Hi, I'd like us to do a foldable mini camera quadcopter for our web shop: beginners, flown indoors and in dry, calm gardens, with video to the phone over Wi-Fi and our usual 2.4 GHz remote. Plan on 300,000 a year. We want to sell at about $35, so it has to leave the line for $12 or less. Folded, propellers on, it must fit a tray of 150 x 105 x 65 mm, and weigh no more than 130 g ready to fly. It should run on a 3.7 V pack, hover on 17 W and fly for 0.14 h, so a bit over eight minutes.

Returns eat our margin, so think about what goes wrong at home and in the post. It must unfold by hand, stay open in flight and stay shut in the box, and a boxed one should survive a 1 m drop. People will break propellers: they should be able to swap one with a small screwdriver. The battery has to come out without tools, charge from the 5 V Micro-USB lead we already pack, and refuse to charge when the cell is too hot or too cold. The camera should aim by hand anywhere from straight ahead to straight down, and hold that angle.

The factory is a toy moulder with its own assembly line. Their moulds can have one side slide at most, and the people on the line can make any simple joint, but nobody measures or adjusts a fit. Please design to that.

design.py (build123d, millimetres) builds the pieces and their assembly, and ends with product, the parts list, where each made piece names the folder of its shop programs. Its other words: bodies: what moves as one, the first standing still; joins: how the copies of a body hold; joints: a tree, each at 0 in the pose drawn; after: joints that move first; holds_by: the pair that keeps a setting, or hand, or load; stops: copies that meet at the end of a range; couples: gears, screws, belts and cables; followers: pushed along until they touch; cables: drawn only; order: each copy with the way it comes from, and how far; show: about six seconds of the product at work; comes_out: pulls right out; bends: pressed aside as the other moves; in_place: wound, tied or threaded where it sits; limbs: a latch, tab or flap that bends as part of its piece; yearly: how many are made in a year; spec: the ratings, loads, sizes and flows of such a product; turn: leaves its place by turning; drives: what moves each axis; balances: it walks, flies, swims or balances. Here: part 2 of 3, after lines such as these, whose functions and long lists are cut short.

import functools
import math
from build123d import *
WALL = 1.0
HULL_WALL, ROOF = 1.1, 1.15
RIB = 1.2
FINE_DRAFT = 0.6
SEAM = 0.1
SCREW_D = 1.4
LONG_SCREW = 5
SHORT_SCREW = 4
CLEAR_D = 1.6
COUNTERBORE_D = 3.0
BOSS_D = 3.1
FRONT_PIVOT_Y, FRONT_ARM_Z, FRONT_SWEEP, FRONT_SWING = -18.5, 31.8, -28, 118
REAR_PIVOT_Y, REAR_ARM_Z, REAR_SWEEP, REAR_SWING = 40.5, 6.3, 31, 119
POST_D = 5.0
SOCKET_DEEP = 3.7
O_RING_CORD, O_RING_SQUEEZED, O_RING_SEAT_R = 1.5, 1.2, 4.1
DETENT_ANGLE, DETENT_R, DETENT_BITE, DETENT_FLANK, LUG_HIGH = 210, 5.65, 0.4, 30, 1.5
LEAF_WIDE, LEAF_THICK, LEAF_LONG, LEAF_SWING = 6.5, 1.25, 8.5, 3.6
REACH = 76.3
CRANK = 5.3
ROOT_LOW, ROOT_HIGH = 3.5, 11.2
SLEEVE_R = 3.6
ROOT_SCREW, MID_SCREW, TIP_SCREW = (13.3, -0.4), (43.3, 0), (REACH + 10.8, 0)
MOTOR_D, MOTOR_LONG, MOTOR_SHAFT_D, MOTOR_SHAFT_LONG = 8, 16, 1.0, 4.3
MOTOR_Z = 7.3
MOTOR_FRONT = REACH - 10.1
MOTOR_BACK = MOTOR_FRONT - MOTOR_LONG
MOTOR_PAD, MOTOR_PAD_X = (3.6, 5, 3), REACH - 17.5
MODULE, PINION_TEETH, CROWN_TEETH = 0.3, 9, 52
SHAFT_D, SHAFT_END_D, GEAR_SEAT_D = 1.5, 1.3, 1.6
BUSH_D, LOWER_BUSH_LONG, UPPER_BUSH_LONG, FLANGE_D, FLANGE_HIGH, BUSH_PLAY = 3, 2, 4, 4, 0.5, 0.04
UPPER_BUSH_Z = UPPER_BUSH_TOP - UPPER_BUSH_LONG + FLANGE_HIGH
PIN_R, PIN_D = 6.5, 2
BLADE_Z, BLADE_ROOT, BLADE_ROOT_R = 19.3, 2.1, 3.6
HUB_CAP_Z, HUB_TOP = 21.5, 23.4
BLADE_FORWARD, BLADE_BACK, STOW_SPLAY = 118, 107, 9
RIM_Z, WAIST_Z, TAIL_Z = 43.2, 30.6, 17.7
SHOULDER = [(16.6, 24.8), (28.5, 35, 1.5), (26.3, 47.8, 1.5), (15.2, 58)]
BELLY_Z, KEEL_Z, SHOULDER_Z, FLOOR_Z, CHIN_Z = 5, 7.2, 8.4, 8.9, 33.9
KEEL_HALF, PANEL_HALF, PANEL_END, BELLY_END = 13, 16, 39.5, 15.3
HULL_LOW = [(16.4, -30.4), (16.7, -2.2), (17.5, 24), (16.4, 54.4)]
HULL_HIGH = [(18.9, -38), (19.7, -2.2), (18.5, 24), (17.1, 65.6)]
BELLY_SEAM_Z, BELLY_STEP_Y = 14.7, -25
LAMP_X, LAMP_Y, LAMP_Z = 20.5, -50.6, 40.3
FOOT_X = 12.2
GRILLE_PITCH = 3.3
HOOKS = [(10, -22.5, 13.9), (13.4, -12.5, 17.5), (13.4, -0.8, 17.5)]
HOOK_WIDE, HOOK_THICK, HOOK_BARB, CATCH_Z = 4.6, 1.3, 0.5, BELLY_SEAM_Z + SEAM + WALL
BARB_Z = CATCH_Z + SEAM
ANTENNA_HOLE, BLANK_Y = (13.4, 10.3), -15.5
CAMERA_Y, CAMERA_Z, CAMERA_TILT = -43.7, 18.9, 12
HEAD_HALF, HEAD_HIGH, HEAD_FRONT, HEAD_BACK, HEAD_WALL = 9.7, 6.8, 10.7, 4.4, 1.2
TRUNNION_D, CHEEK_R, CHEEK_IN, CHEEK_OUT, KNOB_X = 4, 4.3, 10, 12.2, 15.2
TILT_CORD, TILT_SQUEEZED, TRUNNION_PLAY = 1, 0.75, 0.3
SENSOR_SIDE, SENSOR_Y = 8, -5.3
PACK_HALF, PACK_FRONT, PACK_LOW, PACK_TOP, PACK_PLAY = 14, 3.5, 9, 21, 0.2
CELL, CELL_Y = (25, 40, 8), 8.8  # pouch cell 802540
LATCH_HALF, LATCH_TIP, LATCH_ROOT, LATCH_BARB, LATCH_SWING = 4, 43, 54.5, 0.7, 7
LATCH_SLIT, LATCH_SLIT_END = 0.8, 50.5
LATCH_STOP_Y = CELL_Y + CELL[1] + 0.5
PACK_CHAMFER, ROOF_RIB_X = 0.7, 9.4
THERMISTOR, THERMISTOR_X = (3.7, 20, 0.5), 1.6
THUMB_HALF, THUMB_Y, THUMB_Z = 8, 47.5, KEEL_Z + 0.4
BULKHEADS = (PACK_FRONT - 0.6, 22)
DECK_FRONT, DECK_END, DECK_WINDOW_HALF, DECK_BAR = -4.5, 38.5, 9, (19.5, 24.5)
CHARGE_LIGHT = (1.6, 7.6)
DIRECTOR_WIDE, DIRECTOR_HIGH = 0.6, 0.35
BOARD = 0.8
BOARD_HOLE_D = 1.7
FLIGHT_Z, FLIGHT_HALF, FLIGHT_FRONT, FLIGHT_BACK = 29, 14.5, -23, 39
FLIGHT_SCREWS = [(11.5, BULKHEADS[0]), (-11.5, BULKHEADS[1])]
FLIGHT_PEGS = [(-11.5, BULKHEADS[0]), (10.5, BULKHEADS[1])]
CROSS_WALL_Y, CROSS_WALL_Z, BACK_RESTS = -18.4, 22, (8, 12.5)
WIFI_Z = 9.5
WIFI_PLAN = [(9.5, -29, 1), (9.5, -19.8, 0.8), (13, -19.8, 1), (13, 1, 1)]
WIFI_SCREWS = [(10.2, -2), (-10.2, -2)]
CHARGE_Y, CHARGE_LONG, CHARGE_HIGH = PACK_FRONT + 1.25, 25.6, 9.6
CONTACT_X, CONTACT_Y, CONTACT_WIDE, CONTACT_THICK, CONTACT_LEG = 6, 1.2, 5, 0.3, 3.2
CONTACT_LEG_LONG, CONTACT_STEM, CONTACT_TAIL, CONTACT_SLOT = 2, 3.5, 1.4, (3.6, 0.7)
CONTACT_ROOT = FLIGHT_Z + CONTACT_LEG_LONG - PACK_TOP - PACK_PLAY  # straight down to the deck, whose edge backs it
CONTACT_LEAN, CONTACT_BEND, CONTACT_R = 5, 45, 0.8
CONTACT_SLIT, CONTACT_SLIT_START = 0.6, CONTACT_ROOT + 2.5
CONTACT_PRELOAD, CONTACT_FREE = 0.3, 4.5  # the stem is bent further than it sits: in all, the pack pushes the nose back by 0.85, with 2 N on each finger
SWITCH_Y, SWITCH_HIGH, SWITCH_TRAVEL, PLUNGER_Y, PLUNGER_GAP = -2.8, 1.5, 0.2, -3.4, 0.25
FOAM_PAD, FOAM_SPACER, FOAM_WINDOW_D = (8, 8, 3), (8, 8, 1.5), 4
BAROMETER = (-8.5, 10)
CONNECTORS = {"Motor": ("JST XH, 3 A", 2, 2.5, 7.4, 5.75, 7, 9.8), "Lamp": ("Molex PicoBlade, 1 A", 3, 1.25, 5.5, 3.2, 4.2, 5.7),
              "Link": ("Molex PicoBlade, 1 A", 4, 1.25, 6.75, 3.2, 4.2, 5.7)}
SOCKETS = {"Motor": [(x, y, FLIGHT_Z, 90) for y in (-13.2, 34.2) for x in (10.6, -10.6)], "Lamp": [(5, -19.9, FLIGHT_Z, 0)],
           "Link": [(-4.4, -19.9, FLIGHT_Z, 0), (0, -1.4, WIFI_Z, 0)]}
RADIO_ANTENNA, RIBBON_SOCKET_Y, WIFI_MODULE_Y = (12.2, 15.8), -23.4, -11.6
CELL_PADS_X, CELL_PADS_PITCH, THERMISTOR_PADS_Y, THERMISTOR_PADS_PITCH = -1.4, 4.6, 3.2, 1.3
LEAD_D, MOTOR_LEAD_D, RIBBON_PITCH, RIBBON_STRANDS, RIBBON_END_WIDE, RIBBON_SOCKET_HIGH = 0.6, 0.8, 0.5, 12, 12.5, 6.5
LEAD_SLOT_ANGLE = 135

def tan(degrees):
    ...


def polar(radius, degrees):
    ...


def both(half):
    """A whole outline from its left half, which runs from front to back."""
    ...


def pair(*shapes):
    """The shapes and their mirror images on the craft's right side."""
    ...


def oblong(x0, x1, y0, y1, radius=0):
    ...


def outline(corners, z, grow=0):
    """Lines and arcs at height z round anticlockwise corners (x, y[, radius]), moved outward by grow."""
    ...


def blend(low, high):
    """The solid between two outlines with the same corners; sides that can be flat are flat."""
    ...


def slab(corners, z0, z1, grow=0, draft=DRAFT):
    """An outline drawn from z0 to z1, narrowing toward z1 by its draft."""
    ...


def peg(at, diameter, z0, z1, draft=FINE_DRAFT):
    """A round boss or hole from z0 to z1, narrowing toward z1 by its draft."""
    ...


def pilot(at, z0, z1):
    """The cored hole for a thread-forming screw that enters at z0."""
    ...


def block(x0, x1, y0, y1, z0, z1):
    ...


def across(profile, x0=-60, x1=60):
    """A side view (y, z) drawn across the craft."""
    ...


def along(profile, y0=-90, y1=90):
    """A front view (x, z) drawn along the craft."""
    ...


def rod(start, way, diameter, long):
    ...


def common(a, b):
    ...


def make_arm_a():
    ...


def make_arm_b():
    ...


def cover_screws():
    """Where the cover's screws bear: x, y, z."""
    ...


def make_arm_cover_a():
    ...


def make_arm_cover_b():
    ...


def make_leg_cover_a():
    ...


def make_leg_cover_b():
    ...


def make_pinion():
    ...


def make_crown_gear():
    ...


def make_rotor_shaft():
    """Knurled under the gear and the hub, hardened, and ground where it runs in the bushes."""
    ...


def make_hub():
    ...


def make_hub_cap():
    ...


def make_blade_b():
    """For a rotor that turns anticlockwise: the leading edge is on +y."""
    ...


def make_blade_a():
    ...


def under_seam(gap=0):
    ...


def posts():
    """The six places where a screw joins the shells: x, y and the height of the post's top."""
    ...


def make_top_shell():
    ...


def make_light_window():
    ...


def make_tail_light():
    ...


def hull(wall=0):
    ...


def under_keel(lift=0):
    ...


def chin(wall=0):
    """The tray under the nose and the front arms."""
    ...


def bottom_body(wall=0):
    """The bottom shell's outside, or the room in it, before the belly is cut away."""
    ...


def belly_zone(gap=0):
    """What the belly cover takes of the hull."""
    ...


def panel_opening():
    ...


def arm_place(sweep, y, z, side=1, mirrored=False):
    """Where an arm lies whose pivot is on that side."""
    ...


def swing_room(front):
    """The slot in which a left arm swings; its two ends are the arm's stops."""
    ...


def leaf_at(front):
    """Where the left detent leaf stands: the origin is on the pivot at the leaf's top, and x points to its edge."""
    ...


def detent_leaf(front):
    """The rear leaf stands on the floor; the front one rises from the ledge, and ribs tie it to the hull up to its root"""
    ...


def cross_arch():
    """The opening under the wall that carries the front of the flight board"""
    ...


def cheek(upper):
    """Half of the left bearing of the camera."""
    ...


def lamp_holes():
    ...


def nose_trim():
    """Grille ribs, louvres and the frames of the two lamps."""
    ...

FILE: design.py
def grille(y0, y1):
    """The seven shallow grooves under the battery; the outer two start on a slant."""
    start = lambda x: y0 + 1.5 * max(abs(x) - 3 * GRILLE_PITCH + 1.2, 0) * (y0 < 30)
    sides = [(k * GRILLE_PITCH - 1.2, k * GRILLE_PITCH + 1.2) for k in range(-3, 4)]
    return [slab([(a, start(a), 0.3), (b, start(b), 0.3), (b, y1, 0.4), (a, y1, 0.4)], KEEL_Z, KEEL_Z + 0.7, draft=5) for a, b in sides]


def thumb_plan():
    return both([(0, THUMB_Y - 1.2, 6.5), (THUMB_HALF - 1.5, THUMB_Y + 1.5, 3), (THUMB_HALF, THUMB_Y + 5, 1), (THUMB_HALF, 62)])


def bay():
    """The room of the battery under the deck."""
    return slab(oblong(-PACK_HALF - 0.8, PACK_HALF + 0.8, DECK_FRONT - 1, PANEL_END + 0.05), KEEL_Z + 1, PACK_TOP + PACK_PLAY, draft=2.6)


def deck_ramp():
    """The lead-in under the deck's end"""
    deck = PACK_TOP + PACK_PLAY
    return across([(DECK_END - 3, deck), (DECK_END + 0.3, deck), (DECK_END + 0.25, deck + 0.65)], -13.8, 13.8)


def tail_mouth():
    """The openings for the pack and for its thumb pad."""
    return [slab(oblong(-PACK_HALF - PACK_PLAY, PACK_HALF + PACK_PLAY, 50, 70), TAIL_Z, FLOOR_Z, 0.1, FINE_DRAFT), slab(thumb_plan(), FLOOR_Z + 0.2, KEEL_Z - 0.2, 0.25, 3)]


def hook_ledge():
    """The left ledge on which the belly's hooks catch."""
    front, side = (x + HOOK_THICK + 0.15 for x in (HOOKS[0][0], HOOKS[1][0]))
    plan = [(front, BELLY_STEP_Y + 0.2), (19, BELLY_STEP_Y + 0.2), (19, BULKHEADS[0]), (side, BULKHEADS[0]), (side, -18), (front, -20)]
    return common(slab(plan, CATCH_Z - WALL, CATCH_Z, draft=0), hull(WALL / 2))


def post_bores():
    """The counterbores and holes of the six body screws."""
    seat = lambda z: z - SOCKET_DEEP - WALL
    return [s for x, y, z in posts() for s in (peg((x, y), COUNTERBORE_D + 0.2, seat(z) - 9, seat(z)), peg((x, y), CLEAR_D, seat(z), z - SOCKET_DEEP, 0))]


@functools.cache
def make_bottom_shell():
    deck, mid = PACK_TOP + PACK_PLAY, hull(WALL / 2)
    with BuildPart() as shell:
        add(bottom_body())
        add(under_seam(SEAM), mode=Mode.INTERSECT)
        add(bottom_body(WALL), mode=Mode.SUBTRACT)
        add(pair(*swing_room(True), *swing_room(False)), mode=Mode.SUBTRACT)
        # Bulkheads, deck and rails of the battery bay
        walls = [common(slab(oblong(-22, 22, y - RIB / 2, y + RIB / 2), FLOOR_Z, deck + 2.5, 0.1, FINE_DRAFT), mid) for y in BULKHEADS]
        add([w.cut(bay()) for w in walls])
        add(slab(oblong(-13.5, 13.5, DECK_FRONT, DECK_END, 0.5), deck, deck + ROOF))
        # The front edge of the deck's first window backs the two contacts
        add([slab(oblong(-DECK_WINDOW_HALF, DECK_WINDOW_HALF, CONTACT_Y - CONTACT_THICK / 2, DECK_BAR[0], 0.3), deck + 3, deck, 3 * tan(5), 5),
             slab(oblong(-DECK_WINDOW_HALF, DECK_WINDOW_HALF, DECK_BAR[1], DECK_END - 3, 2), deck + ROOF, deck), deck_ramp()], mode=Mode.SUBTRACT)
        add(pair(slab(oblong(9.6, 13, PACK_FRONT - RIB - 0.1, PACK_FRONT), deck, deck - 5, draft=FINE_DRAFT)))
        add(pair(slab(oblong(PACK_HALF + PACK_PLAY, PACK_HALF + PACK_PLAY + RIB + 0.1, REAR_PIVOT_Y + LEAF_WIDE + 1.3, 55.2), FLOOR_Z, TAIL_Z - 2, draft=FINE_DRAFT)))
        add([belly_zone(SEAM), panel_opening()], mode=Mode.SUBTRACT)
        add([*pair(hook_ledge()), slab(oblong(-PACK_HALF - 0.6, PACK_HALF + 0.6, 54, SHOULDER[-1][1] - 0.2), FLOOR_Z, FLOOR_Z - RIB)])
        add(tail_mouth(), mode=Mode.SUBTRACT)
        # Detent leaves, and the wall and the two rests that back the flight board under its sockets
        cross = slab(oblong(-22, 22, CROSS_WALL_Y - RIB / 2, CROSS_WALL_Y + RIB / 2), CATCH_Z - 0.2, FLIGHT_Z, 0.1, 0.5)
        add([common(cross, mid).cut(cross_arch()), *pair(*detent_leaf(True), *detent_leaf(False))])
        add(pair(slab(oblong(*BACK_RESTS, DECK_END - RIB - 0.2, DECK_END - 0.1), deck + ROOF - 0.2, FLIGHT_Z, draft=FINE_DRAFT)))
        # Bosses and pegs of the flight board
        add([peg(at, BOSS_D + 0.2, deck + 0.5, FLIGHT_Z) for at in FLIGHT_SCREWS + FLIGHT_PEGS])
        add([peg(at, BOARD_HOLE_D - 0.2, FLIGHT_Z, FLIGHT_Z + 1.3, 3) for at in FLIGHT_PEGS])
        add([pilot(at, FLIGHT_Z, FLIGHT_Z - 5) for at in FLIGHT_SCREWS], mode=Mode.SUBTRACT)
        # Posts, and the seats of the front friction rings
        for x, y, z in posts():
            base = z - 7.7
            add(peg((x, y), POST_D, base, z))
            if y == FRONT_PIVOT_Y:
                add(common(peg((x, y), 2 * O_RING_SEAT_R, WAIST_Z, base), bottom_body(WALL / 2)))
            add([peg((x, y), BOSS_D + 0.12, z, z - SOCKET_DEEP), peg((x, y), BOSS_D + 0.6, z, z - 0.3, 45)], mode=Mode.SUBTRACT)
        add(post_bores(), mode=Mode.SUBTRACT)
        # Nose: trim, lamp holders and the upper halves of the camera's bearings
        add(nose_trim())
        add(pair(common(slab(oblong(LAMP_X - 2.7, 26, LAMP_Y - RIB - 0.1, LAMP_Y), CHIN_Z, RIM_Z - 0.5, draft=FINE_DRAFT), chin(WALL / 2)), cheek(True)))
        add(lamp_holes(), mode=Mode.SUBTRACT)
        # Tail: feet, the end of the grille and the pocket of the latch
        foot = blend(outline(oblong(FOOT_X - 0.9, FOOT_X + 0.9, 49.6, 54.2, 0.4), 0), outline(oblong(FOOT_X - 1.3, FOOT_X + 1.3, 44.6, 54.8, 0.4), KEEL_Z + 0.5))
        add(pair(foot))
        add([*grille(PANEL_END - 1, PANEL_END + 2.8),
             slab(oblong(-LATCH_HALF - 0.3, LATCH_HALF + 0.3, LATCH_TIP, LATCH_TIP + 2.1), FLOOR_Z, FLOOR_Z - LATCH_BARB - 0.05)], mode=Mode.SUBTRACT)
    return shell.part


def hook_taper(y):
    return slab(oblong(0, 20, y - HOOK_WIDE / 2, y + HOOK_WIDE / 2), BELLY_Z + WALL, 20, draft=3)


def hook_windows():
    """The left windows through which the steel reaches the barbs."""
    return [slab(oblong(x + HOOK_THICK, out, y - 2.9, y + 2.9), BELLY_Z - 0.1, BELLY_Z + WALL, (WALL + 0.1) * tan(3), 3) for x, y, out in HOOKS]


def belly_vents():
    slot = lambda x, y0, y1, wide, z=BELLY_Z: slab(oblong(x - wide / 2, x + wide / 2, y0, y1, wide / 2), z - 0.1, z + 1.8, draft=0)
    left = [*(slot(x, *ends, 1.7) for x in (1.35, 4.05) for ends in ((-26.3, -21), (-10, -2.5))), slot(6.75, -26.3, -16.6, 1.7), slot(6.75, -14.4, -2.5, 1.7),
            *(slot(11.9, y - 2.4, y + 2.4, 1.2) for y in (-15.2, -7.5, 2.8)), slab(oblong(7.2, 9.8, -11.4, -5), BELLY_Z - 0.1, BELLY_Z + 1.8, draft=0),
            peg(ANTENNA_HOLE, 1.8, BELLY_Z - 0.1, BELLY_Z + 1.8, 0)]
    return [*pair(*left), *(slot(k * GRILLE_PITCH, y - 2.5, y + 2.5, 1.3, KEEL_Z) for k in range(-2, 3) for y in (26, 34))]


def ribbon_notch():
    return slab(oblong(-4, 4, -37, -30), CAMERA_Z + 1, CAMERA_Z - 3.4, draft=3)


def pack_notch():
    return slab(oblong(-PACK_HALF - 0.4, PACK_HALF + 0.4, 10, 20), 20, FLOOR_Z)


def panel_ramp():
    """The end of the bay's floor falls below the shell's, so that the pack rides over it"""
    return across([(PANEL_END - 2.5, FLOOR_Z), (PANEL_END, FLOOR_Z - 0.4), (PANEL_END + 0.1, FLOOR_Z)], -20, 20)


def belly_body(wall=0):
    end = across([(-60, BELLY_Z + wall), (BELLY_END - 1.6 - wall, BELLY_Z + wall), (BELLY_END - 1.8 * wall, KEEL_Z), (BELLY_END - 1.4 * wall, 30), (-60, 30)])
    return common(hull(wall), end)


@functools.cache
def make_belly_cover():
    floor, catch = BELLY_Z + WALL, BARB_Z
    with BuildPart() as belly:
        add(belly_body())
        add(belly_zone(), mode=Mode.INTERSECT)
        add([belly_body(WALL), pack_notch()], mode=Mode.SUBTRACT)
        # Floor of the battery bay with its grille
        add(slab(oblong(-PANEL_HALF, PANEL_HALF, BELLY_END - 0.5, PANEL_END), FLOOR_Z, KEEL_Z).cut(under_keel()))
        add(grille(21, PANEL_END + 1), mode=Mode.SUBTRACT)
        add(panel_ramp(), mode=Mode.SUBTRACT)
        # Rails under the pack, and the seats of the Wi-Fi board
        add(pair(common(slab(oblong(6.5, 6.5 + RIB, PACK_FRONT, BELLY_END), floor, FLOOR_Z), belly_body(WALL / 2)), slab(oblong(7.9, 7.9 + RIB, -29, -26), floor, WIFI_Z)))
        add([peg(at, BOSS_D, floor, WIFI_Z) for at in WIFI_SCREWS])
        add([pilot(at, WIFI_Z, floor - 0.2) for at in WIFI_SCREWS], mode=Mode.SUBTRACT)
        # Snap hooks with a lead-in
        for x, y, _ in HOOKS:
            back = x + HOOK_THICK
            side = [(x, floor), (back, floor), (back + 0.1, catch), (back + 0.1 + HOOK_BARB, catch), (back + 0.1 + HOOK_BARB, catch + 0.4), (back, catch + 2.2), (x + 0.15, catch + 2.2)]
            add(pair(common(along(side), hook_taper(y))))
        add(pair(cheek(False)))
        # Vents, windows, the blank of the second camera with its two ears, and the notch for the ribbon
        add([peg((0, BLANK_Y), 9.6, BELLY_Z, BELLY_Z - 0.3, 20), slab(oblong(-7.2, 7.2, BLANK_Y - 1, BLANK_Y + 1, 0.9), BELLY_Z, BELLY_Z - 0.3, draft=20)])
        add([*belly_vents(), *pair(*hook_windows()), ribbon_notch()], mode=Mode.SUBTRACT)
    return belly.part


# ---- Camera head, with z along the line of sight and the origin on the tilt axis

def head_plan():
    return oblong(-HEAD_HALF, HEAD_HALF, -HEAD_HIGH, HEAD_HIGH, 2)


def make_camera_front():
    face = HEAD_FRONT - 1.5
    with BuildPart() as front:
        add(slab(head_plan(), 0, HEAD_FRONT))
        fillet(front.edges().group_by(Axis.Z)[-1], 0.7)
        add(slab(head_plan(), HEAD_FRONT, face, -2.4, 15), mode=Mode.SUBTRACT)
        add(peg((0, 0), 7.3, face, HEAD_FRONT - 0.4, 10))
        add([slab(head_plan(), 0, face - HEAD_WALL, -HEAD_WALL), peg((0, 0), 5.4, HEAD_FRONT, face + 0.2, 20), peg((0, 0), 3.2, 0, HEAD_FRONT, 0)], mode=Mode.SUBTRACT)
        # Ribs that locate the sensor
        for turn in range(4):
            reach = HEAD_HIGH if turn % 2 else HEAD_HALF
            add(Rot(0, 0, 90 * turn) * slab(oblong(SENSOR_SIDE / 2 + 0.02, reach - 0.5, -RIB / 2, RIB / 2), face - 0.5, 3, 0.05, FINE_DRAFT))
        add(rod((-20, 0, 0), (1, 0, 0), TRUNNION_D + 0.1, 40), mode=Mode.SUBTRACT)
    return front.part


def make_camera_back():
    with BuildPart() as back:
        add(slab(head_plan(), 0, -HEAD_BACK))
        fillet(back.edges().group_by(Axis.Z)[0], 1.4)
        # Trunnions with their knobs
        with BuildSketch():
            Polygon((HEAD_HALF - HEAD_WALL, 0), (HEAD_HALF - HEAD_WALL + 0.1, TRUNNION_D / 2), (KNOB_X - 0.1, TRUNNION_D / 2), (KNOB_X, 4), (KNOB_X + 0.9, 4),
                    (KNOB_X + 1.4, 3.2), (KNOB_X + 1.5, 0), align=None)
        add(revolve(axis=Axis.X, mode=Mode.PRIVATE).solids()[0])
        add(back.part.solids()[0].mirror(Plane.YZ))
        # Stop ribs that meet the cheeks, level and straight down
        add(pair(slab(oblong(HEAD_HALF - 0.5, CHEEK_OUT - 0.6, CHEEK_R, CHEEK_R + 1.1), 0, -2.8, draft=0)))
        room = slab(head_plan(), 0, HEAD_WALL - HEAD_BACK, -HEAD_WALL)
        add([room.fillet(0.6, room.edges().group_by(Axis.Z)[0]), block(-RIBBON_END_WIDE / 2 - 0.25, RIBBON_END_WIDE / 2 + 0.25, -2.6, -1.6, -HEAD_BACK, 0)], mode=Mode.SUBTRACT)
        # Post behind the sensor, and the lips that locate the front
        add(slab(oblong(-2.5, 2.5, 0, RIB), 0.5 - HEAD_BACK, -SENSOR_Y - 2.65, 0.08, FINE_DRAFT))
        for x in (-6.5, 3):
            for s in (1, -1):
                y = sorted((s * (HEAD_HIGH - HEAD_WALL - 0.05), s * (HEAD_HIGH - HEAD_WALL - RIB - 0.15)))
                add([slab(oblong(x, x + 3.5, *y), 0.5 - HEAD_BACK, 1.5, draft=FINE_DRAFT), block(x + 0.1, x + 3.4, *sorted((s * (HEAD_HIGH - 0.5), s * (HEAD_HIGH - HEAD_WALL - 0.4))), -2.6, 0)])
    return back.part


# ---- Battery pack

def tail(z):
    return HULL_LOW[-1][1] + (HULL_HIGH[-1][1] - HULL_LOW[-1][1]) * (z - BELLY_Z) / (CHIN_Z - BELLY_Z)


def pack_body(wall=0):
    """The pack's outside or the room in it: both halves lean in from the parting, and its end follows the tail."""
    plan = lambda z, lean, end: outline(oblong(lean - PACK_HALF, PACK_HALF - lean, PACK_FRONT + lean, end, 1), z, -wall)
    middle = plan(TAIL_Z, 0, tail(TAIL_Z))
    return blend(plan(PACK_LOW + wall, 0.1, tail(PACK_LOW + wall)), middle), blend(middle, plan(PACK_TOP - wall, 0.06, tail(TAIL_Z) - 0.2))


def thumb_pad(wall=0):
    return common(slab(thumb_plan(), PACK_LOW + 0.2 + wall, THUMB_Z + wall, -wall), hull(wall + 0.03))


def latch_window():
    """The opening that frees the thumb pad and the finger in front of it, so that they bend from the pack's rear wall"""
    window = slab(oblong(-THUMB_HALF - LATCH_SLIT, THUMB_HALF + LATCH_SLIT, LATCH_TIP - LATCH_SLIT, LATCH_ROOT, 0.5), PACK_LOW + WALL, THUMB_Z + WALL, 0.08, 3)
    return window.cut(block(-LATCH_HALF, LATCH_HALF, LATCH_TIP, LATCH_SLIT_END, 0, 20))


USB_Z = (PACK_LOW + PACK_TOP) / 2


def usb_notch(z0, z1):
    """For a Micro-USB B socket."""
    return slab(oblong(12, 16, CHARGE_Y + BOARD - 0.4, CHARGE_Y + BOARD + 3.4), z0, z1, draft=3)


def contact_notches():
    return pair(slab(oblong(CONTACT_X - CONTACT_WIDE / 2 - 0.8, CONTACT_X + CONTACT_WIDE / 2 + 0.8, PACK_FRONT - 1, CHARGE_Y + 0.6), TAIL_Z + 0.1, PACK_LOW + 2, draft=3))


def charge_ribs(floor, way):
    """Ribs with a lead-in, which rise from that floor and take the contacts' push on the charge board."""
    y = CHARGE_Y + BOARD + 0.02
    side = [(y, -0.5), (y, 0.7), (y + 0.5, 1.2), (y + 1.9, 1.2), (y + 2, -0.5)]
    return [across([(u, floor + way * v) for u, v in side], x, x + RIB) for x in (-11, 3)]


def nose_chamfer(z, way):
    """The lead-in on the pack's upper or lower front edge"""
    return across([(PACK_FRONT, z), (PACK_FRONT + PACK_CHAMFER + 0.1, z), (PACK_FRONT, z + way * (PACK_CHAMFER + 0.1))])


def lid_tongue(y0, y1, low):
    inner = PACK_HALF - WALL - 0.05
    return [slab(oblong(inner - RIB - 0.1, inner, y0, y1), PACK_TOP - 0.5, low, draft=FINE_DRAFT), block(inner - 0.5, inner + 0.5, y0 + 0.1, y1 - 0.1, TAIL_Z, PACK_TOP - 0.5)]


def make_battery_tray():
    with BuildPart() as tray:
        add(pack_body()[0])
        # Thumb pad with its four ribs, and the barb of the latch
        add(thumb_pad())
        add([slab(oblong(-w, w, y - 0.4, y + 0.4, 0.4), KEEL_Z + 0.5, KEEL_Z, draft=5) for w, y in ((2, 48.6), (2.8, 50.1), (3.3, 51.6), (3.5, 53.1))])
        add(across([(LATCH_TIP, PACK_LOW), (LATCH_TIP + 1.3, FLOOR_Z - LATCH_BARB), (LATCH_TIP + 1.95, FLOOR_Z - LATCH_BARB), (LATCH_TIP + 2, PACK_LOW)], -LATCH_HALF, LATCH_HALF))
        add([pack_body(WALL)[0], thumb_pad(WALL), latch_window(), *pair(block(LATCH_HALF, LATCH_HALF + LATCH_SLIT, LATCH_TIP, LATCH_SLIT_END, 0, PACK_LOW)),
             usb_notch(TAIL_Z + 0.1, USB_Z - 4), *contact_notches()], mode=Mode.SUBTRACT)
        # The finger's tip falls away, so that it rises flat and stays under the cell
        add([across([(LATCH_TIP, PACK_LOW + WALL), (LATCH_TIP, PACK_LOW + WALL - 0.35), (LATCH_TIP + 2.8, PACK_LOW + WALL)], -LATCH_HALF, LATCH_HALF),
             nose_chamfer(PACK_LOW, 1)], mode=Mode.SUBTRACT)
        # Ribs behind the charge board
        add(charge_ribs(PACK_LOW + WALL, 1))
    return tray.part


def energy_directors():
    """The ridges on the lid's rim, which the ultrasonic weld melts into the tray's"""
    ridge = lambda middle: [(middle - DIRECTOR_WIDE / 2, TAIL_Z), (middle + DIRECTOR_WIDE / 2, TAIL_Z), (middle, TAIL_Z - DIRECTOR_HIGH)]
    side, end = PACK_HALF - WALL / 2, tail(TAIL_Z) - WALL / 2
    return [*pair(along(ridge(side), CELL_Y + 1, end - 1)), across(ridge(end), 1 - side, side - 1), across(ridge(PACK_FRONT + WALL / 2), -2.2, 2.2)]


def make_battery_lid():
    with BuildPart() as lid:
        add(pack_body()[1])
        # Room, notch for the socket, and the hole through which the charging light shows
        add([pack_body(WALL)[1], usb_notch(TAIL_Z - 0.1, USB_Z + 4), peg(CHARGE_LIGHT, 1.2, PACK_TOP - WALL, PACK_TOP, 0),
             nose_chamfer(PACK_TOP, -1)], mode=Mode.SUBTRACT)
        # Tongues that locate it for the weld, of which the long one also backs the charge board, and the board's ribs
        add([*pair(*lid_tongue(52, 55.5, TAIL_Z - 1.5)), *(s.mirror(Plane.YZ) for s in lid_tongue(CHARGE_Y + BOARD + 0.02, CELL_Y - 0.4, USB_Z - 2))])
        add([*charge_ribs(PACK_TOP - WALL, -1), *energy_directors()])
        # Wall behind the cell, on which the thumb pad stops
        stop = THUMB_Z + WALL + (LATCH_ROOT - LATCH_STOP_Y) * tan(LATCH_SWING)
        add(slab(oblong(-LATCH_HALF, LATCH_HALF, LATCH_STOP_Y, LATCH_STOP_Y + RIB), PACK_TOP - 0.5, stop, 0.1, FINE_DRAFT))
    return lid.part

# ---- Boards and contacts

def board(plan, holes=(), slots=()):
    with BuildPart() as bare:
        add(slab(plan, 0, BOARD, draft=0))
        if holes:
            with Locations(holes):
                Hole(BOARD_HOLE_D / 2)
        if slots:
            with BuildSketch():
                with Locations(slots):
                    SlotOverall(*CONTACT_SLOT)
            extrude(amount=BOARD, mode=Mode.SUBTRACT)
    return bare.part


FLIGHT_PLAN = oblong(-FLIGHT_HALF, FLIGHT_HALF, FLIGHT_FRONT, FLIGHT_BACK, 2)
CONTACTS = [(CONTACT_X, CONTACT_Y), (-CONTACT_X, CONTACT_Y)]
CHARGE_PLAN = oblong(-CHARGE_LONG / 2, CHARGE_LONG / 2, -CHARGE_HIGH / 2, CHARGE_HIGH / 2, 0.5)


def make_flight_board():
    return board(FLIGHT_PLAN, FLIGHT_SCREWS + FLIGHT_PEGS, CONTACTS)


def make_wifi_board():
    return board(both(WIFI_PLAN), WIFI_SCREWS)


def make_charge_board():
    return board(CHARGE_PLAN)


def contact_runs():
    """The contact's three bends after its root, each with the straight that follows: stem, slant and tail."""
    bend, lean = math.radians(CONTACT_BEND), math.radians(CONTACT_LEAN)
    rise = CHARGE_Y + CONTACT_PRELOAD - CONTACT_Y - CONTACT_THICK / 2
    slant = (rise - CONTACT_STEM * math.sin(lean) - (2 * CONTACT_R + CONTACT_THICK) * (1 - math.cos(bend))) / math.sin(bend)
    return [(CONTACT_LEAN, CONTACT_STEM), (CONTACT_BEND - CONTACT_LEAN, slant), (-2 * CONTACT_BEND, CONTACT_TAIL)]


def make_contact():
    """Flat along x from the tip of its leg; its nose rises toward +z, and is slit into two fingers."""
    radius = CONTACT_R + CONTACT_THICK / 2
    with BuildPart() as contact:
        with BuildSketch(Plane.XZ):
            with BuildLine():
                run = Line((0, CONTACT_THICK / 2), (CONTACT_ROOT, CONTACT_THICK / 2))
                for turn, long in contact_runs():
                    bend = JernArc(run @ 1, run % 1, radius, turn)
                    run = Line(bend @ 1, bend @ 1 + (bend % 1) * long)
            trace(line_width=CONTACT_THICK)
        extrude(amount=CONTACT_WIDE / 2, both=True)
        with BuildSketch():
            with Locations([(0, s * (CONTACT_LEG + CONTACT_WIDE) / 2) for s in (1, -1)]):
                RectangleRounded(2 * CONTACT_LEG_LONG, CONTACT_WIDE, 0.2)
        extrude(amount=CONTACT_THICK, mode=Mode.SUBTRACT)
        with BuildSketch():
            with Locations((CONTACT_SLIT_START + 10, 0)):
                SlotOverall(20, CONTACT_SLIT)
        extrude(amount=10, mode=Mode.SUBTRACT)
    return contact.part


def soft_pad(long, wide, thick, window=0):
    with BuildPart() as pad:
        with BuildSketch():
            RectangleRounded(long, wide, 1)
            if window:
                Circle(window / 2, mode=Mode.SUBTRACT)
        extrude(amount=thick)
    return pad.part


def make_foam_spacer():
    """Double-sided foam tape round the barometer: it is higher than the sensor, and its window leaves the vent free."""
    return soft_pad(*FOAM_SPACER, FOAM_WINDOW_D)


def make_foam_pad():
    """Open-cell foam with no adhesive, which lies on the spacer: air passes, draught and light don't."""
    return soft_pad(*FOAM_PAD)


def make_motor_pad():
    """The cover squeezes it by a quarter, and so clamps the motor into the arm's cradle."""
    return soft_pad(*MOTOR_PAD)


# ---- Bought parts

def make_switch():
    with BuildPart() as switch:
        add(block(-2.6, 2.6, -2.6, 2.6, 0, 1))
        add(peg((0, 0), 2.04, 0.5 - SWITCH_TRAVEL, 1, 0), mode=Mode.SUBTRACT)
    return switch.part


def make_switch_button():
    with BuildPart() as button:
        add(peg((0, 0), 2, 0.5, SWITCH_HIGH, 0))
    return button.part


def plug_body(kind, tight=0):
    """A plug with the rib that keys it, or the slightly shorter room for it."""
    long, wide, _, top = CONNECTORS[kind][3:]
    return block(0.5 + tight - long / 2, long / 2 - 0.5 - tight, 0.5 - wide / 2, wide / 2 - 0.5, 1.2, top).fuse(block(-0.8, 0.8, 0, wide / 2, 2.2, top))


def make_socket(kind):
    with BuildPart() as socket:
        Box(*CONNECTORS[kind][3:6], align=(Align.CENTER, Align.CENTER, Align.MIN))
        add(plug_body(kind, 0.015), mode=Mode.SUBTRACT)
    return socket.part


def make_plug(kind):
    long, wide, high, top = CONNECTORS[kind][3:]
    with BuildPart() as plug:
        add([plug_body(kind), block(-long / 2, long / 2, -wide / 2, wide / 2, high + 0.6, top)])
    return plug.part


def make_screw(long):
    with BuildPart() as screw:
        with BuildSketch(Plane.XZ):
            Polygon((0, -long), (0.15, -long), (SCREW_D / 2, 1.12 - long), (SCREW_D / 2, 0), (1.35, 0), (1.35, 0.67), (0.95, 1.16), (0, 1.16), align=None)
        revolve(axis=Axis.Z)
        with BuildSketch(Plane.XY.offset(1.16)):
            Rectangle(1.5, 0.35)
            Rectangle(0.35, 1.5)
        extrude(amount=-0.6, mode=Mode.SUBTRACT)
    return screw.part


def make_motor():
    with BuildPart() as can:
        add(peg((0, 0), MOTOR_D, 0, -MOTOR_LONG, 0))
        chamfer(can.edges().filter_by(GeomType.CIRCLE), 0.3)
        add(peg((0, 0), MOTOR_SHAFT_D + 0.04, 0, 2 - MOTOR_LONG, 0), mode=Mode.SUBTRACT)
    return can.part


def make_motor_shaft():
    with BuildPart() as shaft:
        add(peg((0, 0), MOTOR_SHAFT_D, 2.05 - MOTOR_LONG, MOTOR_SHAFT_LONG, 0))
    return shaft.part


def make_bush(long):
    with BuildPart() as bush:
        add([peg((0, 0), FLANGE_D, 0, -FLANGE_HIGH, 0), peg((0, 0), BUSH_D, 0, long - FLANGE_HIGH, 0)])
        Hole((SHAFT_D + BUSH_PLAY) / 2)
    return bush.part


def make_o_ring(bore, cord):
    with BuildPart() as ring:
        Torus((bore + cord) / 2, cord / 2)
    return ring.part


def make_lamp():
    with BuildPart() as lamp:
        add(peg((0, 0), 3, 1, 5.16, 0))
        fillet(lamp.edges().group_by(Axis.Z)[-1], 1.45)
        add([peg((0, 0), 3.8, 0, 1, 0), block(-1.5, 1.5, -0.25, 0.25, -4, 0)])
    return lamp.part


def make_sensor():
    with BuildPart() as sensor:
        add([block(-SENSOR_SIDE / 2, SENSOR_SIDE / 2, -SENSOR_SIDE / 2, SENSOR_SIDE / 2, -2.5, 0), peg((0, 0), 6.5, 0, 2.7, 0), peg((0, 0), 3, 2.7, 3.6, 20)])
    return sensor.part


def make_thermistor():
    with BuildPart() as film:
        Box(*THERMISTOR, align=(Align.CENTER, Align.MIN, Align.MAX))
    return film.part


def make_cell():
    with BuildPart() as cell:
        Box(*CELL, align=(Align.CENTER, Align.MIN, Align.MAX))
        fillet(cell.edges().filter_by(Axis.Y), 1.5)
    return cell.part


# ---- The craft as it stands

# Each corner: side, front or not, hand (A turns clockwise), the hub's direction and how far its two blades are swung
CORNERS = {"front left": (1, True, "A", 35, (-104, -5)), "front right": (-1, True, "B", 97, (-57, -32)),
           "rear left": (1, False, "B", 109, (5, 90)), "rear right": (-1, False, "A", 36, (23, -11))}


def arm_at(corner):
    side, front, hand = CORNERS[corner][:3]
    return arm_place(*((FRONT_SWEEP, FRONT_PIVOT_Y, FRONT_ARM_Z) if front else (REAR_SWEEP, REAR_PIVOT_Y, REAR_ARM_Z)), side, hand == "B")


def on_arm(corner, x, y, z):
    """A point of an arm, given as on the arm of hand A."""
    return (arm_at(corner) * Pos(x, y if CORNERS[corner][2] == "A" else -y, z)).position


def hub_at(corner):
    return Pos(on_arm(corner, REACH, 0, 0)) * Rot(0, 0, CORNERS[corner][3])


def blade_at(corner, k):
    return hub_at(corner) * Rot(0, 0, 180 * k) * Pos(PIN_R, 0, BLADE_Z) * Rot(0, 0, CORNERS[corner][4][k])


def sockets_at(kind):
    return [Pos(x, y, z + BOARD) * Rot(0, 0, turn) for x, y, z, turn in SOCKETS[kind]]


def of_hand(hand):
    return [c for c in CORNERS if CORNERS[c][2] == hand]


MOTOR_AT = Pos(MOTOR_FRONT, 0, MOTOR_Z) * Rot(0, 90, 0)
HEAD_AT = Pos(0, CAMERA_Y, CAMERA_Z) * Rot(90 + CAMERA_TILT, 0, 0)

if __name__ == "__main__":
    long_screw, short_screw, upward = make_screw(LONG_SCREW), make_screw(SHORT_SCREW), Rot(180, 0, 0)
    arm_a, arm_b, blade_a, blade_b, hub, hub_cap = make_arm_a(), make_arm_b(), make_blade_a(), make_blade_b(), make_hub(), make_hub_cap()
    motor, motor_shaft, pinion, crown_gear, rotor_shaft = make_motor(), make_motor_shaft(), make_pinion(), make_crown_gear(), make_rotor_shaft()
    upper_bush, lower_bush, motor_pad, lamp, contact = make_bush(UPPER_BUSH_LONG), make_bush(LOWER_BUSH_LONG), make_motor_pad(), make_lamp(), make_contact()
    friction_ring, tilt_ring = make_o_ring(POST_D, O_RING_CORD), make_o_ring(TRUNNION_D, TILT_CORD)
    sockets, plugs = {kind: make_socket(kind) for kind in CONNECTORS}, {kind: make_plug(kind) for kind in CONNECTORS}
    assembly = Compound(children=[
        Location() * make_bottom_shell(),  # Bottom shell-1
        Location() * make_top_shell(),  # Top shell-1
        Location() * make_light_window(),  # Light window-1
        Location() * make_tail_light(),  # Tail light-1
        Location() * make_belly_cover(),  # Belly cover-1
        *[Pos(x, LAMP_Y + 1, LAMP_Z) * Rot(90, 0, 90) * lamp for x in (LAMP_X, -LAMP_X)],  # Nose lamp
        *[Pos(x, y, z - SOCKET_DEEP - WALL) * upward * long_screw for x, y, z in posts()],  # Body screw
        Pos(0, 0, FLIGHT_Z) * make_flight_board(),  # Flight board-1
        *[Plane((x, y - CONTACT_THICK / 2, FLIGHT_Z + CONTACT_LEG_LONG), (0, 0, -1), (0, 1, 0)).location * contact for x, y in CONTACTS],  # Battery contact
        Pos(0, SWITCH_Y, FLIGHT_Z + BOARD) * make_switch(),  # Power switch-1
        Pos(0, SWITCH_Y, FLIGHT_Z + BOARD) * make_switch_button(),  # Switch button-1
        Pos(*BAROMETER, FLIGHT_Z + BOARD) * make_foam_spacer(),  # Foam spacer-1
        Pos(*BAROMETER, FLIGHT_Z + BOARD + FOAM_SPACER[2]) * make_foam_pad(),  # Foam pad-1
        Pos(0, 0, WIFI_Z) * make_wifi_board(),  # Wi-Fi board-1
        *[at * sockets["Motor"] for at in sockets_at("Motor")],  # Motor socket
        *[at * plugs["Motor"] for at in sockets_at("Motor")],  # Motor plug
        *[at * sockets["Lamp"] for at in sockets_at("Lamp")],  # Lamp socket
        *[at * plugs["Lamp"] for at in sockets_at("Lamp")],  # Lamp plug
        *[at * sockets["Link"] for at in sockets_at("Link")],  # Link socket
        *[at * plugs["Link"] for at in sockets_at("Link")],  # Link plug
        *[Pos(*at, z + BOARD) * short_screw for z, places in ((FLIGHT_Z, FLIGHT_SCREWS), (WIFI_Z, WIFI_SCREWS)) for at in places],  # Board screw
        HEAD_AT * make_camera_front(),  # Camera front-1
        HEAD_AT * make_camera_back(),  # Camera back-1
        HEAD_AT * Pos(0, 0, -SENSOR_Y) * make_sensor(),  # Camera module-1
        *[HEAD_AT * Pos(s * (CHEEK_IN + TILT_CORD / 2), 0, 0) * Rot(0, 90, 0) * tilt_ring for s in (1, -1)],  # Tilt ring
        Location() * make_battery_tray(),  # Battery tray-1
        Location() * make_battery_lid(),  # Battery lid-1
        Pos(0, CELL_Y, PACK_TOP - WALL) * make_cell(),  # Cell-1
        Pos(THERMISTOR_X, CELL_Y + 1, PACK_TOP - WALL - CELL[2]) * make_thermistor(),  # Thermistor-1
        Pos(0, CHARGE_Y, USB_Z) * Rot(-90, 0, 0) * make_charge_board(),  # Charge board-1
        *[arm_at(c) * arm_a for c in of_hand("A")],  # Arm A
        *[arm_at(c) * arm_b for c in of_hand("B")],  # Arm B
        arm_at("front left") * make_leg_cover_a(),  # Leg cover A-1
        arm_at("front right") * make_leg_cover_b(),  # Leg cover B-1
        arm_at("rear right") * make_arm_cover_a(),  # Arm cover A-1
        arm_at("rear left") * make_arm_cover_b(),  # Arm cover B-1
        *[Pos(on_arm(c, *at)) * upward * long_screw for c in CORNERS for at in cover_screws()],  # Arm screw
        *[Pos(on_arm(c, 0, CRANK, ROOT_LOW - 0.2 + O_RING_SQUEEZED / 2)) * friction_ring for c in CORNERS],  # Friction ring
        *[arm_at(c) * MOTOR_AT * motor for c in CORNERS],  # Motor
        *[arm_at(c) * Pos(MOTOR_PAD_X, 0, WALL) * motor_pad for c in CORNERS],  # Motor pad
        *[arm_at(c) * MOTOR_AT * motor_shaft for c in CORNERS],  # Motor shaft
        *[arm_at(c) * MOTOR_AT * Pos(0, 0, 0.25) * pinion for c in CORNERS],  # Pinion
        *[arm_at(c) * Pos(REACH, 0, 0) * crown_gear for c in CORNERS],  # Crown gear
        *[hub_at(c) * rotor_shaft for c in CORNERS],  # Rotor shaft
        *[hub_at(c) * Pos(0, 0, UPPER_BUSH_Z) * upper_bush for c in CORNERS],  # Upper bush
        *[hub_at(c) * Pos(0, 0, WALL) * upward * lower_bush for c in CORNERS],  # Lower bush
        *[hub_at(c) * hub for c in CORNERS],  # Hub
        *[hub_at(c) * hub_cap for c in CORNERS],  # Hub cap
        *[hub_at(c) * Pos(0, 0, HUB_TOP - WALL) * short_screw for c in CORNERS],  # Hub screw
        *[blade_at(c, k) * blade_a for c in of_hand("A") for k in (0, 1)],  # Blade A
        *[blade_at(c, k) * blade_b for c in of_hand("B") for k in (0, 1)],  # Blade B
    ])


def made(folder, material="ABS", finish="#202124 plastic", **more):
    return {"folder": folder, "material": material, "finish": finish, **more}


def screw(long):
    return {"bought": f"TAPPING {SCREW_D}x{long}", "finish": "nickel steel"}


def bush(long):
    return {"bought": f"flanged oil-filled bronze bush {SHAFT_D:g}x{BUSH_D}x{long}", "material": "sintered bronze", "finish": "bronze", "grams": round(0.035 * long + 0.02, 2)}


MOTOR = "coreless brushed DC motor 8x16, 3.7 V, 1.5 A, 60000 rpm, CW and CCW in pairs"
# Plus and minus lead. The crown gear reverses the sense: a rotor A (clockwise) takes the motor that turns anticlockwise seen on its shaft, a rotor B the clockwise one
MOTOR_LEADS = {"A": ("white", "black"), "B": ("red", "blue")}
SWITCH = "tactile switch 5.2x5.2x1.5, 12 V 50 mA"
RATIO = CROWN_TEETH / PINION_TEETH
UP, DOWN = [0, 0, 1], [0, 0, -1]
bodies, joins, joints, stops, limbs, followers, couples, drives, arm_steps, rotor_steps = {"frame": []}, [], [], [], [], [], [], [], [], []
spread, stowed, folded, spin = {}, {}, {}, {}
for n, (corner, (side, front, hand, heading, swung)) in enumerate(CORNERS.items(), 1):
    k = of_hand(hand).index(corner)
    arm, lid = f"Arm {hand}-{k + 1}", f"{'Leg' if front else 'Arm'} cover {hand}-1"
    blades = [f"Blade {hand}-{2 * k + b}" for b in (1, 2)]
    screws = [f"Arm screw-{(n - 1) * len(cover_screws()) + i + 1}" for i in range(len(cover_screws()))]
    outward = on_arm(corner, 1, 0, 0) - on_arm(corner, 0, 0, 0)
    way = 1 if hand == "B" else -1
    bodies[f"{corner} arm"] = [arm, lid, *screws, f"Motor-{n}", f"Motor pad-{n}", f"Upper bush-{n}", f"Lower bush-{n}"]
    bodies[f"{corner} pinion"] = [f"Motor shaft-{n}", f"Pinion-{n}"]
    bodies[f"{corner} rotor"] = [f"Rotor shaft-{n}", f"Crown gear-{n}", f"Hub-{n}", f"Hub cap-{n}", f"Hub screw-{n}"]
    joins += [[f"Upper bush-{n}", arm, "press"], [f"Lower bush-{n}", lid, "press"], [f"Pinion-{n}", f"Motor shaft-{n}", "press"],
              [f"Crown gear-{n}", f"Rotor shaft-{n}", "press"], [f"Hub-{n}", f"Rotor shaft-{n}", "press"], [f"Motor pad-{n}", lid, "glue"]]
    # Stowed, the hub stands across the arm and both blades point to the pivot, a little away from the body
    across_arm = math.degrees(math.atan2(outward.Y, outward.X)) + 90
    stow = {f"{corner} rotor": round(across_arm % 360 - heading)}
    for b, name in enumerate(blades):
        bodies[f"{corner} blade {b + 1}"] = [name]
        spread[f"{corner} blade {b + 1}"] = -swung[b]
        stow[f"{corner} blade {b + 1}"] = (90, -90)[b] - way * STOW_SPLAY - swung[b]
    fold = -way * (FRONT_SWING if front else REAR_SWING)
    stowed[corner], folded[corner], spin[f"{corner} rotor"] = stow, {f"{corner} fold": fold}, way
    joints += [{"name": f"{corner} fold", "type": "hinge", "on": "frame", "moves": f"{corner} arm", "at": on_arm(corner, 0, CRANK, MOTOR_Z), "axis": UP,
                "range": sorted((0, fold)), "after": dict(stow), "lifted": front, "holds_by": [f"Friction ring-{n}", arm]},
               {"name": f"{corner} rotor", "type": "hinge", "on": f"{corner} arm", "moves": f"{corner} rotor", "at": on_arm(corner, REACH, 0, UPPER_BUSH_Z), "axis": UP},
               {"name": f"{corner} motor", "type": "hinge", "on": f"{corner} arm", "moves": f"{corner} pinion", "at": on_arm(corner, MOTOR_FRONT, 0, MOTOR_Z), "axis": outward}]
    stops += [{"joint": f"{corner} fold", "at": end, "between": [arm, "Bottom shell-1"]} for end in (0, fold)]
    # The lug bends the leaf inward as the arm leaves its open stop
    corners = [(leaf_at(front) * Pos(r, w * (1 if front else -1), z)).position for r, w, z in ((DETENT_R - 0.35, -0.3, 0.05 - LEAF_LONG), (DETENT_R + LEAF_THICK + 0.3, LEAF_WIDE + 0.3, 0.2))]
    box = [sorted(ends) for ends in zip(*((side * p.X, p.Y, p.Z) for p in corners))]
    limbs.append({"name": f"{corner} detent", "of": "Bottom shell-1", "box": list(zip(*box)), "at": [sum(box[0]) / 2, sum(box[1]) / 2, box[2][0]],
                  "axis": [0, -side, 0], "range": [0, LEAF_SWING]})
    followers.append({"joint": f"{corner} detent", "between": [f"{corner} detent", arm], "toward": -1})
    for b, name in enumerate(blades):
        ends = sorted((way * BLADE_FORWARD - swung[b], -way * BLADE_BACK - swung[b]))
        joints.append({"name": f"{corner} blade {b + 1}", "type": "hinge", "on": f"{corner} rotor", "moves": f"{corner} blade {b + 1}", "at": blade_at(corner, b).position,
                       "axis": UP, "range": ends, "after": {f"{corner} blade {2 - b}": -swung[1 - b]}, "holds_by": "load"})
        stops += [{"joint": f"{corner} blade {b + 1}", "at": end, "between": [name, f"Hub-{n}"]} for end in ends]
    couples.append({"follows": f"{corner} motor", "drive": f"{corner} rotor", "ratio": -RATIO, "between": [f"Pinion-{n}", f"Crown gear-{n}"]})
    # At the rotor: 1.5 A at full throttle and 7800 rpm, 3 A for an instant while it speeds up; the controller limits it to that
    drives.append({"joint": f"{corner} rotor", "by": [f"Motor-{n}", f"Motor shaft-{n}"], "rated": 0.0038, "peak": 0.008, "speed": 7800 * 6})
    # The hub is pressed on before the cover closes the pod: the shaft's end stands on an anvil, and a forked shim on the bush sets the end float
    arm_steps += [{"group": f"{corner} motor", "steps": [{"put": [f"Motor-{n}", f"Motor shaft-{n}"]}, {"put": [f"Pinion-{n}"], "from": outward, "travel": 6}]},
                  {"group": f"{corner} gear", "steps": [{"put": [f"Rotor shaft-{n}"]}, {"put": [f"Crown gear-{n}"], "from": UP, "travel": 18}]},
                  {"group": f"{corner} cover", "steps": [{"put": [lid]}, {"put": [f"Lower bush-{n}", f"Motor pad-{n}"], "from": UP, "travel": 8}]},
                  {"group": f"{corner} arm", "steps": [{"put": [arm]}, {"put": [f"Upper bush-{n}"], "from": DOWN, "travel": 14}, {"put": [f"@{corner} motor"], "from": DOWN, "travel": 14},
                                                       {"put": [f"@{corner} gear"], "from": DOWN, "travel": 20}, {"put": [f"Hub-{n}"], "from": UP, "travel": 6},
                                                       {"put": [f"@{corner} cover"], "from": DOWN, "travel": 10}, {"put": screws, "from": DOWN, "travel": 10}]},
                  {"put": [f"Friction ring-{n}"], "from": UP, "travel": 12}, {"put": [f"@{corner} arm"], "from": UP, "travel": 16}]
    rotor_steps += [{"put": blades, "from": UP, "travel": 8}, {"put": [f"Hub cap-{n}"], "from": UP, "travel": 5}, {"put": [f"Hub screw-{n}"], "from": UP, "travel": 7}]

connectors = [(f"{kind} socket-{n}", f"{kind} plug-{n}", "Flight board-1" if at[2] == FLIGHT_Z else "Wi-Fi board-1") for kind in SOCKETS for n, at in enumerate(SOCKETS[kind], 1)]
joins += [join for socket, plug, carrier in connectors for join in ([socket, carrier, "solder"], [plug, socket, "press"])]
flight_sockets, flight_plugs = ([c[half] for c in connectors if c[2] == "Flight board-1"] for half in (0, 1))

# The rear arms fold first: the front legs pass where they stood
for joint in joints:
    if joint["name"].startswith("front") and joint["name"].endswith("fold"):
        behind = joint["name"].replace("front", "rear").removesuffix(" fold")
        joint["after"].update({**stowed[behind], **folded[behind]})


def wire(colour, *through, d=LEAD_D):
    return {"d": d, "finish": f"{colour} plastic", "through": [list(point) for point in through]}


def pin(kind, copy, way):
    """Where a lead enters that way of a plug."""
    _, ways, pitch, *_, top = CONNECTORS[kind]
    return (sockets_at(kind)[copy] * Pos(pitch * (way - (ways - 1) / 2), 0, top)).position


def motor_lead(n, corner, way):
    """From the motor's end along the hollow arm, round the pivot's sleeve, up through the slit, and to the plug in a loop that the fold takes up."""
    side, front, hand = CORNERS[corner][:3]
    s, ring = 2 * way - 1, SLEEVE_R + MOTOR_LEAD_D / 2
    point = lambda at, heading: (f"{corner} arm", on_arm(corner, *at), on_arm(corner, *heading) - on_arm(corner, 0, 0, 0))
    circling = lambda a, z, rise=0: point((polar(ring, a)[0], CRANK + polar(ring, a)[1], z), (*polar(1 - rise, a + 90), rise))
    level, slot = MOTOR_Z - 0.42 * s, LEAD_SLOT_ANGLE + 6 * s
    in_arm = [point((MOTOR_BACK, 0.8, MOTOR_Z - 1.4 * s), (-1, 0, 0)), point((MID_SCREW[0], 2.6, level), (-1, 0, 0)), point((ROOT_SCREW[0], 2.1, level), (-1, 0, 0)),
              point((5.4, 4.3, level), (-1, 1.2, 0)), *(circling(a, level) for a in (45, 70, slot - 38)), circling(slot, ROOT_HIGH - WALL, 1)]
    plug = pin("Motor", n, way)
    if front:
        in_body = [((17.6 * side, -16.2, 45.2 + 0.42 * s), (-side, -0.9, 0)), ((13.8 * side, -18.8, 45 + 0.42 * s), (-side, 0, -0.1)), ((10.7 * side, plug.Y - 2.2, 43.4), (0, 1, -0.6))]
    else:
        in_body = [((16.6 * side, 38, 22.4 + 0.42 * s), (-side, 0.7, 0.5)), (((14 + 0.42 * s) * side, 42.4, 26.4), (0, 0, 1)), ((15.5 * side, 38.5 + 0.5 * s, 31), (0.1 * side, -1, 1)),
                   ((15.4 * side, plug.Y + 1, plug.Z - 0.4), (0, -0.1, 1)), ((13 * side, plug.Y, plug.Z + 2.3), (-side, 0, 0))]
    colours = MOTOR_LEADS[hand]
    return wire(colours[way if front else 1 - way], *in_arm, *(("frame", *p) for p in in_body), ("frame", plug, DOWN), d=MOTOR_LEAD_D)


def lamp_lead(side, anode):
    plug = pin("Lamp", 0, 1 + side * anode) + Vector(0, 0 if anode else 0.35 * side, 0)
    z = LAMP_Z + (1.27 if anode else -1.27)
    return wire("red" if anode else "black", ("frame", (LAMP_X * side, LAMP_Y + 5, z), (0, 1, 0)), ("frame", (17 * side, -39, z), (-0.7 * side, 1, 0)),
                ("frame", (plug.X + 0.4 * side, plug.Y - 4, z + 1.4), (-0.2 * side, 1, 0)), ("frame", plug, DOWN))


def link_lead(way, colour):
    """About 100 long, so that it is plugged in with the belly beside the hull; the slack lies in a loop between the two boards."""
    start, end = pin("Link", 0, way), pin("Link", 1, way)
    x, z = start.X - 3, CROSS_WALL_Z - 1 - 0.7 * way
    return wire(colour, ("frame", start, UP), ("frame", start + Vector(0, -2.5, 2.5), (0, -1, 0)), ("frame", start + Vector(0, -5, 0), DOWN),
                ("frame", (x, start.Y - 5, z + 4), DOWN), ("frame", (x, CROSS_WALL_Y, z), (0, 1, 0)), ("frame", (-5, -7, z), (1, 0, 0)), ("frame", (7, -7, z - 2), (1, 0, 0)),
                ("frame", (11, -11.5, z - 2), (0, -1, 0)), ("frame", (5, -16, z - 3), (-1, 0, 0)), ("frame", (end.X, -11, z - 3), (0, 1, 0)),
                ("frame", end + Vector(0, -2.5, 2.5), (0, 1, 0)), ("frame", end, DOWN))


def ribbon_strand(x):
    """The camera's flat ribbon goes into an upright socket, by a loop that the tilt and the closing of the belly take up; it is drawn as strands side by side"""
    head, back = (lambda y, z: (HEAD_AT * Pos(x, y, z)).position), (0, *polar(1, CAMERA_TILT))
    mouth, crest = (x, RIBBON_SOCKET_Y, WIFI_Z + BOARD + RIBBON_SOCKET_HIGH), FLIGHT_Z - 1
    return wire("#b8741a", ("camera", head(-2.1, -SENSOR_Y - 2.5), back), ("camera", head(-2.1, -HEAD_BACK), back), ("frame", (x, -33.4, CAMERA_Z - 1.2), (0, 1, 0)),
                ("frame", (x, -30, CAMERA_Z + 2.2), UP), ("frame", (x, -30.6, crest - 3.5), UP), ("frame", (x, -27, crest), (0, 1, 0)),
                ("frame", (x, RIBBON_SOCKET_Y, crest - 3.5), DOWN), ("frame", mouth, DOWN), d=RIBBON_PITCH)


def cell_lead(way):
    """It is soldered flat on a land of the board's inner face, before cell and board go into the lid together."""
    z = USB_Z + (way - 0.5) * CELL_PADS_PITCH
    return wire(("red", "black")[way], ("battery", (CELL_PADS_X - 8, CELL_Y - 0.3, z), (1, -0.3, 0)), ("battery", (CELL_PADS_X, CHARGE_Y + BOARD + 0.5, z), (1, -0.3, 0)), d=1.3)


def thermistor_lead(way):
    x = THERMISTOR_X + (way - 0.5) * THERMISTOR_PADS_PITCH
    return wire("white", ("battery", (x, CELL_Y + 1, PACK_TOP - WALL - CELL[2] - THERMISTOR[2] / 2), (0, -1, 0)),
                ("battery", (x, CHARGE_Y + BOARD, USB_Z - THERMISTOR_PADS_Y), (0, -1, 0)), d=0.4)


# Rails
#   Battery, 3.7 V, 6.7 A, and 12.7 A for an instant: cell of 20 A, protection on the charge board, two split spring contacts, reverse guard on the flight board
#   Logic, 2.8 V, 0.25 A: regulator on the flight board, for controller, gyro, barometer and radio, all soldered on that board
#   Camera, 3.7 V, 0.45 A: switched on the flight board; three-wire link to the Wi-Fi board, whose boost converter keeps 4 V down to 2.5 V, with 3.3 V and 3 V made of that
#   Charge, 5 V, 0.27 A: Micro-USB socket of the pack; the charger reads a thermistor on the cell, by two leads
# Loads and inputs
#   Four motors, 1.5 A each and 3 A at peak: a low-side MOSFET of 5 A with its freewheel diode and a shunt, two AWG 28 leads and a 3 A plug each
#   Four shunts: the controller reads each, holds its motor to 3 A, and stops all when one stays over 2 A for 0.3 s (a blocked rotor)
#   Two nose lamps: the MOSFET of the lights, two leads each to one plug
#   Camera module: the Wi-Fi module's camera bus, by the ribbon, which has the stock 24-way DVP pinout
#   Power switch: soldered on the flight board; on it, or on the remote's stop, the controller turns all four motor switches off
#   Motor cut-off: a MOSFET of at most 5 milliohms on the flight board, in the motors' plus line; it opens when the controller's pulses fail for 0.1 s,
#   or straight from the power switch, and a latch keeps it open until the pack has been taken out and slid in again;
#   both triggers act only once the controller pulses and the button has been let go, as the same button switches the craft on
cables = [*(motor_lead(n, corner, way) for n, corner in enumerate(CORNERS) for way in (0, 1)),
          *(lamp_lead(side, anode) for side in (1, -1) for anode in (True, False)),
          *(link_lead(way, colour) for way, colour in enumerate(("red", "black", "yellow"))),
          *(ribbon_strand(RIBBON_PITCH * (k - (RIBBON_STRANDS - 1) / 2)) for k in range(RIBBON_STRANDS)),
          cell_lead(0), cell_lead(1), thermistor_lead(0), thermistor_lead(1),
          # Quarter-wave antennas of the radio and of the Wi-Fi module
          wire("grey", ("frame", (*RADIO_ANTENNA, FLIGHT_Z + BOARD), UP), ("frame", (RADIO_ANTENNA[0], 10, 40), (0, -1, 0)), ("frame", (7, -6, 41), (-0.3, -1, 0))),
          wire("white", ("frame", (5, WIFI_MODULE_Y + 5, WIFI_Z + 3.7), (1, 1, 0)), ("frame", (10, -1, WIFI_Z + 3.7), (1, 1.5, -0.2)), ("frame", (11.8, 2.1, WIFI_Z + 0.4), (0.2, 0.1, -1)),
               ("frame", (13, 6, 7.6), (0.2, 1, 0)), ("frame", (*ANTENNA_HOLE, BELLY_Z), (0, 0.1, -1)), ("frame", (13.8, 7.5, 2.3), (0.15, -1, 0)), ("frame", (17, -8, 3.2), (0.2, -1, 0)), d=0.7)]

product = {
    "name": "Folding toy camera quadcopter",
    "yearly": 300000,
    "pieces": {
        "Bottom shell": made("bottom_shell"), "Top shell": made("top_shell"), "Belly cover": made("belly_cover"),
        "Light window": made("light_window", "PC", "#16208c plastic"), "Tail light": made("tail_light", "PC", "#4a66c8 plastic"),
        "Arm A": made("arm_a"), "Arm B": made("arm_b"), "Arm cover A": made("arm_cover_a"), "Arm cover B": made("arm_cover_b"),
        "Leg cover A": made("leg_cover_a"), "Leg cover B": made("leg_cover_b"),
        "Pinion": made("pinion", "PA6", "white plastic"), "Crown gear": made("crown_gear", "acetal (POM)", "#e6e2c0 plastic"),
        "Rotor shaft": made("rotor_shaft", "stainless steel 420", "stainless steel"),
        "Hub": made("hub"), "Hub cap": made("hub_cap"), "Blade A": made("blade_a", "PP"), "Blade B": made("blade_b", "PP"),
        "Camera front": made("camera_front"), "Camera back": made("camera_back"),
        "Battery tray": made("battery_tray"), "Battery lid": made("battery_lid"),
        "Battery contact": made("battery_contact", "phosphor bronze", "gold", flexible=True),
        "Flight board": made("flight_board", "FR4", "green plastic"), "Wi-Fi board": made("wifi_board", "FR4", "#14507a plastic"),
        "Charge board": made("charge_board", "FR4", "green plastic"), "Foam pad": made("foam_pad", "foam", "black rubber"),
        "Foam spacer": made("foam_spacer", "foam", "black rubber"), "Motor pad": made("motor_pad", "rubber EPDM", "black rubber"),
        **{f"{kind} {half}": {"bought": f"{ways}-way {half}, {series}", "material": "PA6", "finish": "white plastic", "grams": round(0.0007 * long * wide * high + 0.02, 2)}
           for kind, (series, ways, _, long, wide, high, _) in CONNECTORS.items() for half in ("socket", "plug")},
        "Motor": {"bought": MOTOR, "material": "steel", "finish": "nickel steel", "grams": 3.4},
        "Motor shaft": {"bought": MOTOR, "material": "steel", "finish": "steel", "grams": 0.11},
        "Upper bush": bush(UPPER_BUSH_LONG), "Lower bush": bush(LOWER_BUSH_LONG),
        "Friction ring": {"bought": f"ORING {POST_D:g}x{O_RING_CORD:g}", "material": "rubber NBR", "finish": "black rubber"},
        "Tilt ring": {"bought": f"ORING {TRUNNION_D:g}x{TILT_CORD:g}", "material": "silicone", "finish": "black rubber"},
        "Cell": {"bought": "lithium polymer pouch cell 802540, 3.7 V 0.8 Ah 25C", "material": "lithium polymer", "finish": "aluminium", "grams": 16},
        "Thermistor": {"bought": "film thermistor 10k NTC, with leads", "material": "plastic", "finish": "#b8741a plastic", "grams": 0.05},
        "Camera module": {"bought": "camera module GC0308, 2.7 to 3.3 V, with lens and 24-way DVP ribbon", "material": "plastic", "finish": "black plastic", "grams": 0.5},
        "Power switch": {"bought": SWITCH, "material": "plastic", "finish": "steel", "grams": 0.06},
        "Switch button": {"bought": SWITCH, "material": "brass", "finish": "brass", "grams": 0.03},
        "Nose lamp": {"bought": "LED 3", "finish": "clear"},
        "Body screw": screw(LONG_SCREW), "Arm screw": screw(LONG_SCREW), "Board screw": screw(SHORT_SCREW), "Hub screw": screw(SHORT_SCREW),
    },
    "bodies": {**bodies, "camera": ["Camera front-1", "Camera back-1", "Camera module-1", "Tilt ring-1", "Tilt ring-2"],
               "battery": ["Battery tray-1", "Battery lid-1", "Cell-1", "Thermistor-1", "Charge board-1"], "switch button": ["Switch button-1"]},
